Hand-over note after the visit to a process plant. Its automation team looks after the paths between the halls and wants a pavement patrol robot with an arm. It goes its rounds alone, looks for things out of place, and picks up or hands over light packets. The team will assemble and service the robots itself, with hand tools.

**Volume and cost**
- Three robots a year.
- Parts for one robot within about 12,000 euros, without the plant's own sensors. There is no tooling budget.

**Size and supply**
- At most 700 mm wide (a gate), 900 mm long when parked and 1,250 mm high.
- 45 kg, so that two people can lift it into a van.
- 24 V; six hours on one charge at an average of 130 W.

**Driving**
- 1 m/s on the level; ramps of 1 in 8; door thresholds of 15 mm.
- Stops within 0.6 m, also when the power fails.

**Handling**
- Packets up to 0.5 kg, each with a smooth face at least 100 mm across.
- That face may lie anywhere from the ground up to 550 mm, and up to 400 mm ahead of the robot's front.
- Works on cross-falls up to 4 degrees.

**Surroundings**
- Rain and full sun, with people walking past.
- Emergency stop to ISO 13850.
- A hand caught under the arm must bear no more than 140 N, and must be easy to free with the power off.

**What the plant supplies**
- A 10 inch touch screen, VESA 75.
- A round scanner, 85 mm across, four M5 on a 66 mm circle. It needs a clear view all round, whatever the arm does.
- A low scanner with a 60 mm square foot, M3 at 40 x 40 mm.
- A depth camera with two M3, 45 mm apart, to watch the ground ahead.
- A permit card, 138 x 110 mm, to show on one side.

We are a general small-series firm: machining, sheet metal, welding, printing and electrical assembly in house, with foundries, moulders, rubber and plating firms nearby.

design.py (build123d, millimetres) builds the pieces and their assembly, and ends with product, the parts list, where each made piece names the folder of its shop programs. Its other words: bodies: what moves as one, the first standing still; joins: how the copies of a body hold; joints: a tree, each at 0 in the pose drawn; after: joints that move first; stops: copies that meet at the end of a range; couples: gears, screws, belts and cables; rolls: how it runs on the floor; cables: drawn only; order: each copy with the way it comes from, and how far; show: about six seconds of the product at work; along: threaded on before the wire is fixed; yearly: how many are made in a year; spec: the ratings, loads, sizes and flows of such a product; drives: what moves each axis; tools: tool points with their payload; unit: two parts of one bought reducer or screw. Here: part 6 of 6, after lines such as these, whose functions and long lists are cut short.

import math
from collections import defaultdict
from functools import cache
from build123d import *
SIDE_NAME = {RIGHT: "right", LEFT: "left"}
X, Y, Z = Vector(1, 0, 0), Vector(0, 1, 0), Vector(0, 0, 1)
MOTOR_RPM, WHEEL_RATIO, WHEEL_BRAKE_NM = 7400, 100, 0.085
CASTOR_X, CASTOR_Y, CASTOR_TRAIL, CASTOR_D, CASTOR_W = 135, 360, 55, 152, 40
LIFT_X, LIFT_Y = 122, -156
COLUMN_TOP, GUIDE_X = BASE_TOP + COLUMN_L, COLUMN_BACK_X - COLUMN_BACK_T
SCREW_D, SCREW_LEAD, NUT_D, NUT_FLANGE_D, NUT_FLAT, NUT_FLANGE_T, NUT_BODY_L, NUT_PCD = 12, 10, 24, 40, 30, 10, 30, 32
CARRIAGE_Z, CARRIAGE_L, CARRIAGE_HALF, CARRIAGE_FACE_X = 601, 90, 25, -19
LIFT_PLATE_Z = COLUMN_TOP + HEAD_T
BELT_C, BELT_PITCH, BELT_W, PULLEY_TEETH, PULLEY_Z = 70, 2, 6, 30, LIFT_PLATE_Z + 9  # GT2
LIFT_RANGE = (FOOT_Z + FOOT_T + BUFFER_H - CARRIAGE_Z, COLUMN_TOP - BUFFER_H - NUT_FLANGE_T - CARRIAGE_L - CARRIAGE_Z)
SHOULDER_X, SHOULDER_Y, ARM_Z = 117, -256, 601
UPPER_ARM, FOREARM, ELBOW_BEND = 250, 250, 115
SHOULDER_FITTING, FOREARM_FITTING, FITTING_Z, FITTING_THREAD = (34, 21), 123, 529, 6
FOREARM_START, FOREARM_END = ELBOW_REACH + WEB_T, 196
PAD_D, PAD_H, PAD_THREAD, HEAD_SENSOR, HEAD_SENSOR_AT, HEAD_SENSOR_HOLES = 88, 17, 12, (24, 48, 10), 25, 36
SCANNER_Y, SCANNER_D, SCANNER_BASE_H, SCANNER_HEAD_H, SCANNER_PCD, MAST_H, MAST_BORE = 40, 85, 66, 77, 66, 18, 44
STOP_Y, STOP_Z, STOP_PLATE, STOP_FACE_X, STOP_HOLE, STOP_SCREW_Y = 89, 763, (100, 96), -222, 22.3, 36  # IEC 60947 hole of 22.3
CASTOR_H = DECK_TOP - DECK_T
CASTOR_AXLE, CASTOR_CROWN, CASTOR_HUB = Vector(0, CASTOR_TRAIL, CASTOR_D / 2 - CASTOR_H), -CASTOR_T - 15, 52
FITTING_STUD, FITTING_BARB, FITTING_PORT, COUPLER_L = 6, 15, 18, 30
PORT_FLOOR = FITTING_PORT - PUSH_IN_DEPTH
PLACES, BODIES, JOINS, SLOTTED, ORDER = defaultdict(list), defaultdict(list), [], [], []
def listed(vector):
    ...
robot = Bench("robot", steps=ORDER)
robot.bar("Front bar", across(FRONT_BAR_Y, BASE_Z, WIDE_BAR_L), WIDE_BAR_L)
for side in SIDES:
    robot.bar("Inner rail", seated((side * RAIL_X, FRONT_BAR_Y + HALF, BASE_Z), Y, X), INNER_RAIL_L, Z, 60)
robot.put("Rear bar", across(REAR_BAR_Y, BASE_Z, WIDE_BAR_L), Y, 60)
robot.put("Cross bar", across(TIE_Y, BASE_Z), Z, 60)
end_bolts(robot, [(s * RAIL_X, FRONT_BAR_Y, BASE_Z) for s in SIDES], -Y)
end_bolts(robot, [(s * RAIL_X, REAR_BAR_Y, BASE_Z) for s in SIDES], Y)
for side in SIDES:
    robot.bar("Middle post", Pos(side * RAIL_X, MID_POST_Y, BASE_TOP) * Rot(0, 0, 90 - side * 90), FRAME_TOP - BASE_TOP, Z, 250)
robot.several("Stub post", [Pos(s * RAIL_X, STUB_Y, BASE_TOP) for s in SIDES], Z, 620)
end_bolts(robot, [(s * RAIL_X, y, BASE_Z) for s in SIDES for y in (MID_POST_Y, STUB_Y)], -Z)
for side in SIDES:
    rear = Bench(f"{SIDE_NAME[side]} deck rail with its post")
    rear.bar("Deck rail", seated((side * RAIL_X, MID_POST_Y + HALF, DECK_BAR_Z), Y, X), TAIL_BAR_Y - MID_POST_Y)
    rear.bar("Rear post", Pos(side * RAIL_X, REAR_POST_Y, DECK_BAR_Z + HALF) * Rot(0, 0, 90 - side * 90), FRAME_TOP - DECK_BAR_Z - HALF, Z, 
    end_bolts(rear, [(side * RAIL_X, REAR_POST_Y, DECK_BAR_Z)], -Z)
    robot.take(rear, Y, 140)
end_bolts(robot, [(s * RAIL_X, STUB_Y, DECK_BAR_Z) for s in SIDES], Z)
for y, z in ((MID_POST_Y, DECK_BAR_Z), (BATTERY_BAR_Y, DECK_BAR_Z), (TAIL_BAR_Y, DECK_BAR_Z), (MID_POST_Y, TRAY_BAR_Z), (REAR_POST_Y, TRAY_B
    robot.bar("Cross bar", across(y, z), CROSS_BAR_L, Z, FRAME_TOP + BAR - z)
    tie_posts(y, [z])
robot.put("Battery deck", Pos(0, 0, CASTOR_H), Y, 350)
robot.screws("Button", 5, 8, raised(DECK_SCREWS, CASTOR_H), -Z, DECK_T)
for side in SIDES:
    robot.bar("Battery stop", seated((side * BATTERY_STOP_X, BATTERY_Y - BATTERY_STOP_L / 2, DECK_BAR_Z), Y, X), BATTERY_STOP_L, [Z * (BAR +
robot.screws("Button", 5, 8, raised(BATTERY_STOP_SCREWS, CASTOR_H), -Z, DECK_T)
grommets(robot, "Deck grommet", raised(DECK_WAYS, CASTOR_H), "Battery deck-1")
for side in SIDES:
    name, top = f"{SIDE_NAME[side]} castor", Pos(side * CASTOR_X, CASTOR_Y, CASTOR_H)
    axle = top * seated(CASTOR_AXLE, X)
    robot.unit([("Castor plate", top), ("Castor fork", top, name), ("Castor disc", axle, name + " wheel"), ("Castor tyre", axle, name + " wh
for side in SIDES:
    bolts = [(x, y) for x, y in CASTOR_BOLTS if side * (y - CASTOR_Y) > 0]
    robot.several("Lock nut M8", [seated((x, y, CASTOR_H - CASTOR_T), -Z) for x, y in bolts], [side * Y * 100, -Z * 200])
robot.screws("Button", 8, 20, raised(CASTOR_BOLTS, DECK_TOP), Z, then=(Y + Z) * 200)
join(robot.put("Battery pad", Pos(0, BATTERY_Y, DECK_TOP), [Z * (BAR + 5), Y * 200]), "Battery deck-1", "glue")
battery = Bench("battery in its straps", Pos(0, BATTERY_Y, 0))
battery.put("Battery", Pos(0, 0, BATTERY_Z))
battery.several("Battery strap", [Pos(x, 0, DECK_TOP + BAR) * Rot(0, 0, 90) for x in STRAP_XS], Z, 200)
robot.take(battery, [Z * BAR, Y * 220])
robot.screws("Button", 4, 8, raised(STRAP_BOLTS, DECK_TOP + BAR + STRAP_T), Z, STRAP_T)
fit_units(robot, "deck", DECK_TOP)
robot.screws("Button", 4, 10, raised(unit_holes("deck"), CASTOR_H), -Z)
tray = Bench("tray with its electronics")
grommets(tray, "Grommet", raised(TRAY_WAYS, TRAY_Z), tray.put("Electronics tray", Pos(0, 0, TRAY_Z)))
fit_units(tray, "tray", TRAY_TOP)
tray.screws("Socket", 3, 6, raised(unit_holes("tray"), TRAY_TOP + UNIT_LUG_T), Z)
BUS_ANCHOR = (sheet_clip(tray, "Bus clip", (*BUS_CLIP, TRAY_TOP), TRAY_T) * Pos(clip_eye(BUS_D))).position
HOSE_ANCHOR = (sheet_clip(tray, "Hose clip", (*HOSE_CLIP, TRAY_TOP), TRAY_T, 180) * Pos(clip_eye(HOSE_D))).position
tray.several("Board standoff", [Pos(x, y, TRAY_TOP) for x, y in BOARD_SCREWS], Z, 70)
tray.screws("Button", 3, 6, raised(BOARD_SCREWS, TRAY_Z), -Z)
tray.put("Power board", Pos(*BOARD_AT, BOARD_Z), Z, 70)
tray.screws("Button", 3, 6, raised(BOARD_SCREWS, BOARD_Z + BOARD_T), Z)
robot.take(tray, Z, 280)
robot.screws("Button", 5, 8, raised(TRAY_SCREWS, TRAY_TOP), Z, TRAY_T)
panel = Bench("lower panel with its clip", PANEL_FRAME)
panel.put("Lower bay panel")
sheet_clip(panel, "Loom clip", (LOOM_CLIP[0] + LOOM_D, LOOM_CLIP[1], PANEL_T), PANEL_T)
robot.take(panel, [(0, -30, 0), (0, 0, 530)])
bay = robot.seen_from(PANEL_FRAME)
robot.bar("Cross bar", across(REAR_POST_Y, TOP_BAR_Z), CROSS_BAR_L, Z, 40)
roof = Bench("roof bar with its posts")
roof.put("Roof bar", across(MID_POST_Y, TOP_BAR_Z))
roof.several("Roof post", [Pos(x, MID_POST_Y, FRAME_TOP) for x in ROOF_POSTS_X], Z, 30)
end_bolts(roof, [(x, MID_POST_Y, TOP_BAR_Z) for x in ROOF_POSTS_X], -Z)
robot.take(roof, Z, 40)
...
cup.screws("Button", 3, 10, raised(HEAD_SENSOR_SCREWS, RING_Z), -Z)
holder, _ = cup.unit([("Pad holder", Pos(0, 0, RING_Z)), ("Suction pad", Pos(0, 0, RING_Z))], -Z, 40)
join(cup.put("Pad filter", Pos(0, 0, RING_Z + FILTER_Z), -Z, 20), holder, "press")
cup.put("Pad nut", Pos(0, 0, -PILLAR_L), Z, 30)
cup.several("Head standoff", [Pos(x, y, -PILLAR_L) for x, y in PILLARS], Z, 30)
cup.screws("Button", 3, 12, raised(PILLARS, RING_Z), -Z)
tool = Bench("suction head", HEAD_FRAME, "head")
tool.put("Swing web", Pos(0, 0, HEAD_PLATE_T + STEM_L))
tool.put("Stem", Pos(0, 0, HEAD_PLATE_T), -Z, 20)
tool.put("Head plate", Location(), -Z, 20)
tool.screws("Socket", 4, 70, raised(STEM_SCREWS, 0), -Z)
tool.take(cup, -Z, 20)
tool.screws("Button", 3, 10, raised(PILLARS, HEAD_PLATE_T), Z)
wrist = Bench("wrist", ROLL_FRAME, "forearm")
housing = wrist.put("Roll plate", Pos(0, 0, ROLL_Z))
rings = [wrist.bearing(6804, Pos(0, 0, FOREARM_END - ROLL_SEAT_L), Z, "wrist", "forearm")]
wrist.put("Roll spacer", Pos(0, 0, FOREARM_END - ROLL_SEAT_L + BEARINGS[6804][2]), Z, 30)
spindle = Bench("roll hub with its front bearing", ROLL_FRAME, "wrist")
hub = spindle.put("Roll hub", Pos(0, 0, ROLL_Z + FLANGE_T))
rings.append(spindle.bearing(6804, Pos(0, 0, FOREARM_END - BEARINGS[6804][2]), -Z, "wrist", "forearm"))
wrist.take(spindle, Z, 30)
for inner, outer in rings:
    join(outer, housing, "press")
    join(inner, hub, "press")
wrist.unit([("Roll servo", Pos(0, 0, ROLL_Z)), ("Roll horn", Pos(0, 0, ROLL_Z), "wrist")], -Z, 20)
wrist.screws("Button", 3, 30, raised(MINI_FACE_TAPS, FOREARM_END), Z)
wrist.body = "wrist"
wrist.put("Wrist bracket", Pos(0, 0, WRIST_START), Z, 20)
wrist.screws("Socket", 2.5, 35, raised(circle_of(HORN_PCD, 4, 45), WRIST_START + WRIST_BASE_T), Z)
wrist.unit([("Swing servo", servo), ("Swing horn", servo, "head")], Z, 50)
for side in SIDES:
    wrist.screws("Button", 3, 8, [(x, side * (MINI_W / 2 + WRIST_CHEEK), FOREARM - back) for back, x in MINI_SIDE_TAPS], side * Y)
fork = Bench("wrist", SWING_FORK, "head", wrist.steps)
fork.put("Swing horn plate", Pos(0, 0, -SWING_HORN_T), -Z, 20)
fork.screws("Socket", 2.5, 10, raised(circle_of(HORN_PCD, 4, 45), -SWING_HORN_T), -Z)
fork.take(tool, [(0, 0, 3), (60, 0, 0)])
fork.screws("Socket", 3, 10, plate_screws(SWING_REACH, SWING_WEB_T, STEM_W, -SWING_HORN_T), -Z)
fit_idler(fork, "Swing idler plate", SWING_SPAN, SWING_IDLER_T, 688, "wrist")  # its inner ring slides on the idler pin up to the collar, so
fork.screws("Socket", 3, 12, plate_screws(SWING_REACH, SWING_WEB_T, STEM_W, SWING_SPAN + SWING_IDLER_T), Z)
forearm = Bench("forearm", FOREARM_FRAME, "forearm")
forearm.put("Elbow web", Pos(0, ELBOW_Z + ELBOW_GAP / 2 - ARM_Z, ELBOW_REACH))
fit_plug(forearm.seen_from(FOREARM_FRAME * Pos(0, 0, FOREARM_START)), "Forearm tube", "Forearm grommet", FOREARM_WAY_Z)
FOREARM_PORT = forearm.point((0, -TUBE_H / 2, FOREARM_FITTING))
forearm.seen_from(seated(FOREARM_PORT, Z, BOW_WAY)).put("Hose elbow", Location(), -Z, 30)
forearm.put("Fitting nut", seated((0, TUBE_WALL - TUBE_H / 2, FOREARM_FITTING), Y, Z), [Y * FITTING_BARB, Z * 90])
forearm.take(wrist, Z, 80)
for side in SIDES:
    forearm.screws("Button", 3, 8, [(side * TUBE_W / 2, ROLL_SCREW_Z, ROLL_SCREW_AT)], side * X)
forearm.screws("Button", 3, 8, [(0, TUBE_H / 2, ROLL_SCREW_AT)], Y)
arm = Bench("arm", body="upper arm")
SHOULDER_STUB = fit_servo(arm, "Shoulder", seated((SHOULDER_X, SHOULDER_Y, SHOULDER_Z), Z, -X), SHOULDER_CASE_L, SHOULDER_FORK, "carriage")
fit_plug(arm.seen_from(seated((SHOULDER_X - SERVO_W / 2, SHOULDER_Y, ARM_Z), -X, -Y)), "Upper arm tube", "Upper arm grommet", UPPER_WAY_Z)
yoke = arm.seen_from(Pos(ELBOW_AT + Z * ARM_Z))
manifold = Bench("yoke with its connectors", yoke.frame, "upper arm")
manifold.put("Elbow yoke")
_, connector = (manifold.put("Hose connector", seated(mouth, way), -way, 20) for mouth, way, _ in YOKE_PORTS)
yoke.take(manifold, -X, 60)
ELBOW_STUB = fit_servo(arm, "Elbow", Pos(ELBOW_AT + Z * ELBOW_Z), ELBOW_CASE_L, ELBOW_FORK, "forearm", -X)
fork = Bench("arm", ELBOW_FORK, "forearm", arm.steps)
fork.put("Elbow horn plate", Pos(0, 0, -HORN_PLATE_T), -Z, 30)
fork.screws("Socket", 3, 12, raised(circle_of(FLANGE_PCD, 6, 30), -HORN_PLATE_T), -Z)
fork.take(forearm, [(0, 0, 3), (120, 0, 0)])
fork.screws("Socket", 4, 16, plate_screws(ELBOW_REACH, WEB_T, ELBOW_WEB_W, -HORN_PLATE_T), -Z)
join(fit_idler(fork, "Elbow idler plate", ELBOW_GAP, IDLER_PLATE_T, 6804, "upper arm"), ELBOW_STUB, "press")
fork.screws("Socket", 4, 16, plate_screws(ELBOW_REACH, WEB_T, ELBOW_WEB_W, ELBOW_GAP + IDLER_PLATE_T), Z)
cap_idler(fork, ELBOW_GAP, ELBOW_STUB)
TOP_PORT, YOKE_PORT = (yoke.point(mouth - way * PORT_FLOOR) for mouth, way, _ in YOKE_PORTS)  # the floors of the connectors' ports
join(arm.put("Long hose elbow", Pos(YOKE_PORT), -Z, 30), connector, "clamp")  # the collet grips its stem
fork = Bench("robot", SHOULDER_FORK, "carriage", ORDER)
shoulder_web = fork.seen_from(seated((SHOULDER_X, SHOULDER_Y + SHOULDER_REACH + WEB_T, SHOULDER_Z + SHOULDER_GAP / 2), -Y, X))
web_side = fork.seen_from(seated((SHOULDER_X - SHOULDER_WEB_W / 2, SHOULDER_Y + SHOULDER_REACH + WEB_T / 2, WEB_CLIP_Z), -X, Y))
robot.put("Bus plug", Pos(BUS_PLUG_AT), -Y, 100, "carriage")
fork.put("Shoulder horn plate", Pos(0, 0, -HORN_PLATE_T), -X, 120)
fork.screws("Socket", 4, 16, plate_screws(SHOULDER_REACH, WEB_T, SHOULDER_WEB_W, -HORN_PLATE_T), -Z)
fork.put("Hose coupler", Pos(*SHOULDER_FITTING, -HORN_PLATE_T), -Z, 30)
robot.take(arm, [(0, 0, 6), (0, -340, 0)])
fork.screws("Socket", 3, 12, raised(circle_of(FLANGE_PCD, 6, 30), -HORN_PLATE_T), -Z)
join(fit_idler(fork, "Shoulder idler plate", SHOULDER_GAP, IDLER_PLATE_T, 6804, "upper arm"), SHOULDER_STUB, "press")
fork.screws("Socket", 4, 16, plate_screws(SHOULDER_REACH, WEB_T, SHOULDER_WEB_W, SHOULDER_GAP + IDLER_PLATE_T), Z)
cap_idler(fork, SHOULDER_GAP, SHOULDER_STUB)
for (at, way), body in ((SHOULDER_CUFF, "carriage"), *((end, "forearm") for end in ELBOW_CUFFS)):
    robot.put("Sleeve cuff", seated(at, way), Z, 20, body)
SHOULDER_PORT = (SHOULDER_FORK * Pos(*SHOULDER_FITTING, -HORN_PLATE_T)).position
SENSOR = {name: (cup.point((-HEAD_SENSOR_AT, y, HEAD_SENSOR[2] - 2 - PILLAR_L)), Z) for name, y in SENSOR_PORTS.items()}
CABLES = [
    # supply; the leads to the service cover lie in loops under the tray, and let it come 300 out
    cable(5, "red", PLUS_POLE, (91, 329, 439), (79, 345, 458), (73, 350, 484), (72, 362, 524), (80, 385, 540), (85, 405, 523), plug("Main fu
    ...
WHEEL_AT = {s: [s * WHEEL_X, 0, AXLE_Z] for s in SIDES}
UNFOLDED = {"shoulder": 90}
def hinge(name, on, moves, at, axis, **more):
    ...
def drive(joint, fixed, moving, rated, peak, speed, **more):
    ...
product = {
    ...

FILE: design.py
    "joints": [
        *[hinge(f"{hand} wheel", "frame", f"{hand} wheel", WHEEL_AT[s], X) for s, hand in SIDE_NAME.items()],
        *[hinge(f"{hand} castor", "frame", f"{hand} castor", (s * CASTOR_X, CASTOR_Y, CASTOR_H), Z) for s, hand in SIDE_NAME.items()],
        *[hinge(f"{hand} castor wheel", f"{hand} castor", f"{hand} castor wheel", Vector(s * CASTOR_X, CASTOR_Y, CASTOR_H) + CASTOR_AXLE, X) for s, hand in SIDE_NAME.items()],
        {"name": "lift", "type": "slide", "on": "frame", "moves": "carriage", "at": [LIFT_X + GUIDE_X - 8, LIFT_Y, CARRIAGE_Z + CARRIAGE_L / 2], "axis": listed(Z), "range": list(LIFT_RANGE), "after": UNFOLDED},
        hinge("lift screw", "frame", "lift screw", (LIFT_X, LIFT_Y, LIFT_PLATE_Z), Z),
        hinge("lift motor", "frame", "lift motor", (LIFT_X, LIFT_Y + BELT_C, LIFT_PLATE_Z), Z),
        hinge("shoulder", "carriage", "upper arm", (SHOULDER_X, SHOULDER_Y, ARM_Z), Z, range=[0, 180]),
        hinge("elbow", "upper arm", "forearm", ELBOW_AT + Z * ARM_Z, Z, range=[ELBOW_BEND - 150, ELBOW_BEND + 150], after=UNFOLDED),
        hinge("wrist roll", "forearm", "wrist", WRIST_AT - FORWARD * (FOREARM - FOREARM_END), FORWARD, range=[-90, 90], after=UNFOLDED),
        hinge("wrist swing", "wrist", "head", WRIST_AT, -SIDEWAYS, range=[0, 90], after=UNFOLDED),  # ends at level, to keep packets out of the roof scanner's view
        hinge("scanner", "frame", "scanner head", (0, SCANNER_Y, MAST_Z + MAST_H + SCANNER_BASE_H), Z),
        {"name": "stop button", "type": "slide", "on": "frame", "moves": "stop button", "at": [STOP_FACE_X, STOP_Y, STOP_Z], "axis": listed(X), "range": [0, 5]}],  # it latches inside its unit
    "stops": [{"joint": "lift", "at": LIFT_RANGE[0], "between": ["Carriage-1", "Buffer-1"]}, {"joint": "lift", "at": LIFT_RANGE[1], "between": ["Ball nut-1", "Buffer-3"]}],
    "couples": [{"follows": "lift screw", "drive": "lift", "ratio": -360 / SCREW_LEAD, "between": ["Ball screw-1", "Ball nut-1"], "unit": True},
                {"follows": "lift motor", "drive": "lift screw", "between": ["Pulley-2", "Pulley-1"], "belt": "Belt-1"}],
    "drives": [
        *[drive(f"{hand} wheel", f"Wheel gearhead-{k}", f"Gearhead shaft-{k}", 8, 20, 6 * MOTOR_RPM / WHEEL_RATIO, brake=True) for k, hand in enumerate(SIDE_NAME.values(), 1)],
        # Going down, the driver allows 60 N and stops on a lag; with the arm's and the load's 50 N, a trapped hand bears 110 N.
        # Going up, it allows 25 N over the arm's own weight and drag, so an arm that catches can't lift the castors.
        drive("lift", "Lift motor-1", "Lift motor shaft-1", 107, 300, 100, brake=True),
        drive("shoulder", "Shoulder servo-1", "Shoulder flange-1", 10, 20, 60),
        drive("elbow", "Elbow servo-1", "Elbow flange-1", 6, 12, 60),
        drive("wrist roll", "Roll servo-1", "Roll horn-1", 2, 6, 90),
        drive("wrist swing", "Swing servo-1", "Swing horn-1", 2, 6, 90),
        drive("scanner", "Roof scanner base-1", "Roof scanner head-1", 0.05, 0.1, 3600)],
    "tools": [{"on": "Suction pad-1", "at": listed(cup.point((0, 0, RING_Z - PAD_H))), "payload_kg": 0.5}],
    "rolls": {"along": listed(-Y), "wheels": [[f"{hand} {wheel}", f"{tyre}-{k}"] for k, hand in enumerate(SIDE_NAME.values(), 1) for wheel, tyre in (("wheel", "Tyre"), ("castor wheel", "Castor tyre"))]},
    "cables": CABLES,
    "order": ORDER,
    "show": [
        {"move": {"roll": 500, "scanner": 720}, "seconds": 1.2},
        {"move": {"shoulder": 70, "elbow": -22}, "seconds": 0.9},
        {"move": {"shoulder": 95, "elbow": 75}, "seconds": 0.7},
        {"move": {"lift": -408}, "seconds": 1},
        {"move": {"lift": 220, "shoulder": 125}, "seconds": 1.3},
        {"move": {"wrist swing": 90, "wrist roll": 60, "elbow": 115}, "seconds": 0.9}],
    "spec": {"grams": 45000, "volts": 24, "watts": 130, "run_hours": 6, "mates": [["Screen-1", "VESA 75"]],
             "flows": [{"of": "air", "bar": 0.6, "in": listed(start), "out": listed(end), "bore": 2} for start, end in (
                 (cup.point((0, 0, RING_Z - 5)), cup.point((0, 0, RING_Z + 22))), (SHOULDER_PORT + Z * (FITTING_BARB - 2), SHOULDER_PORT - Z * (COUPLER_L - 4)),
                 (TOP_PORT + X * 4, Vector(YOKE_PORT.X - PORT_FLOOR - 4, YOKE_PORT.Y, FITTING_Z)))]},
}
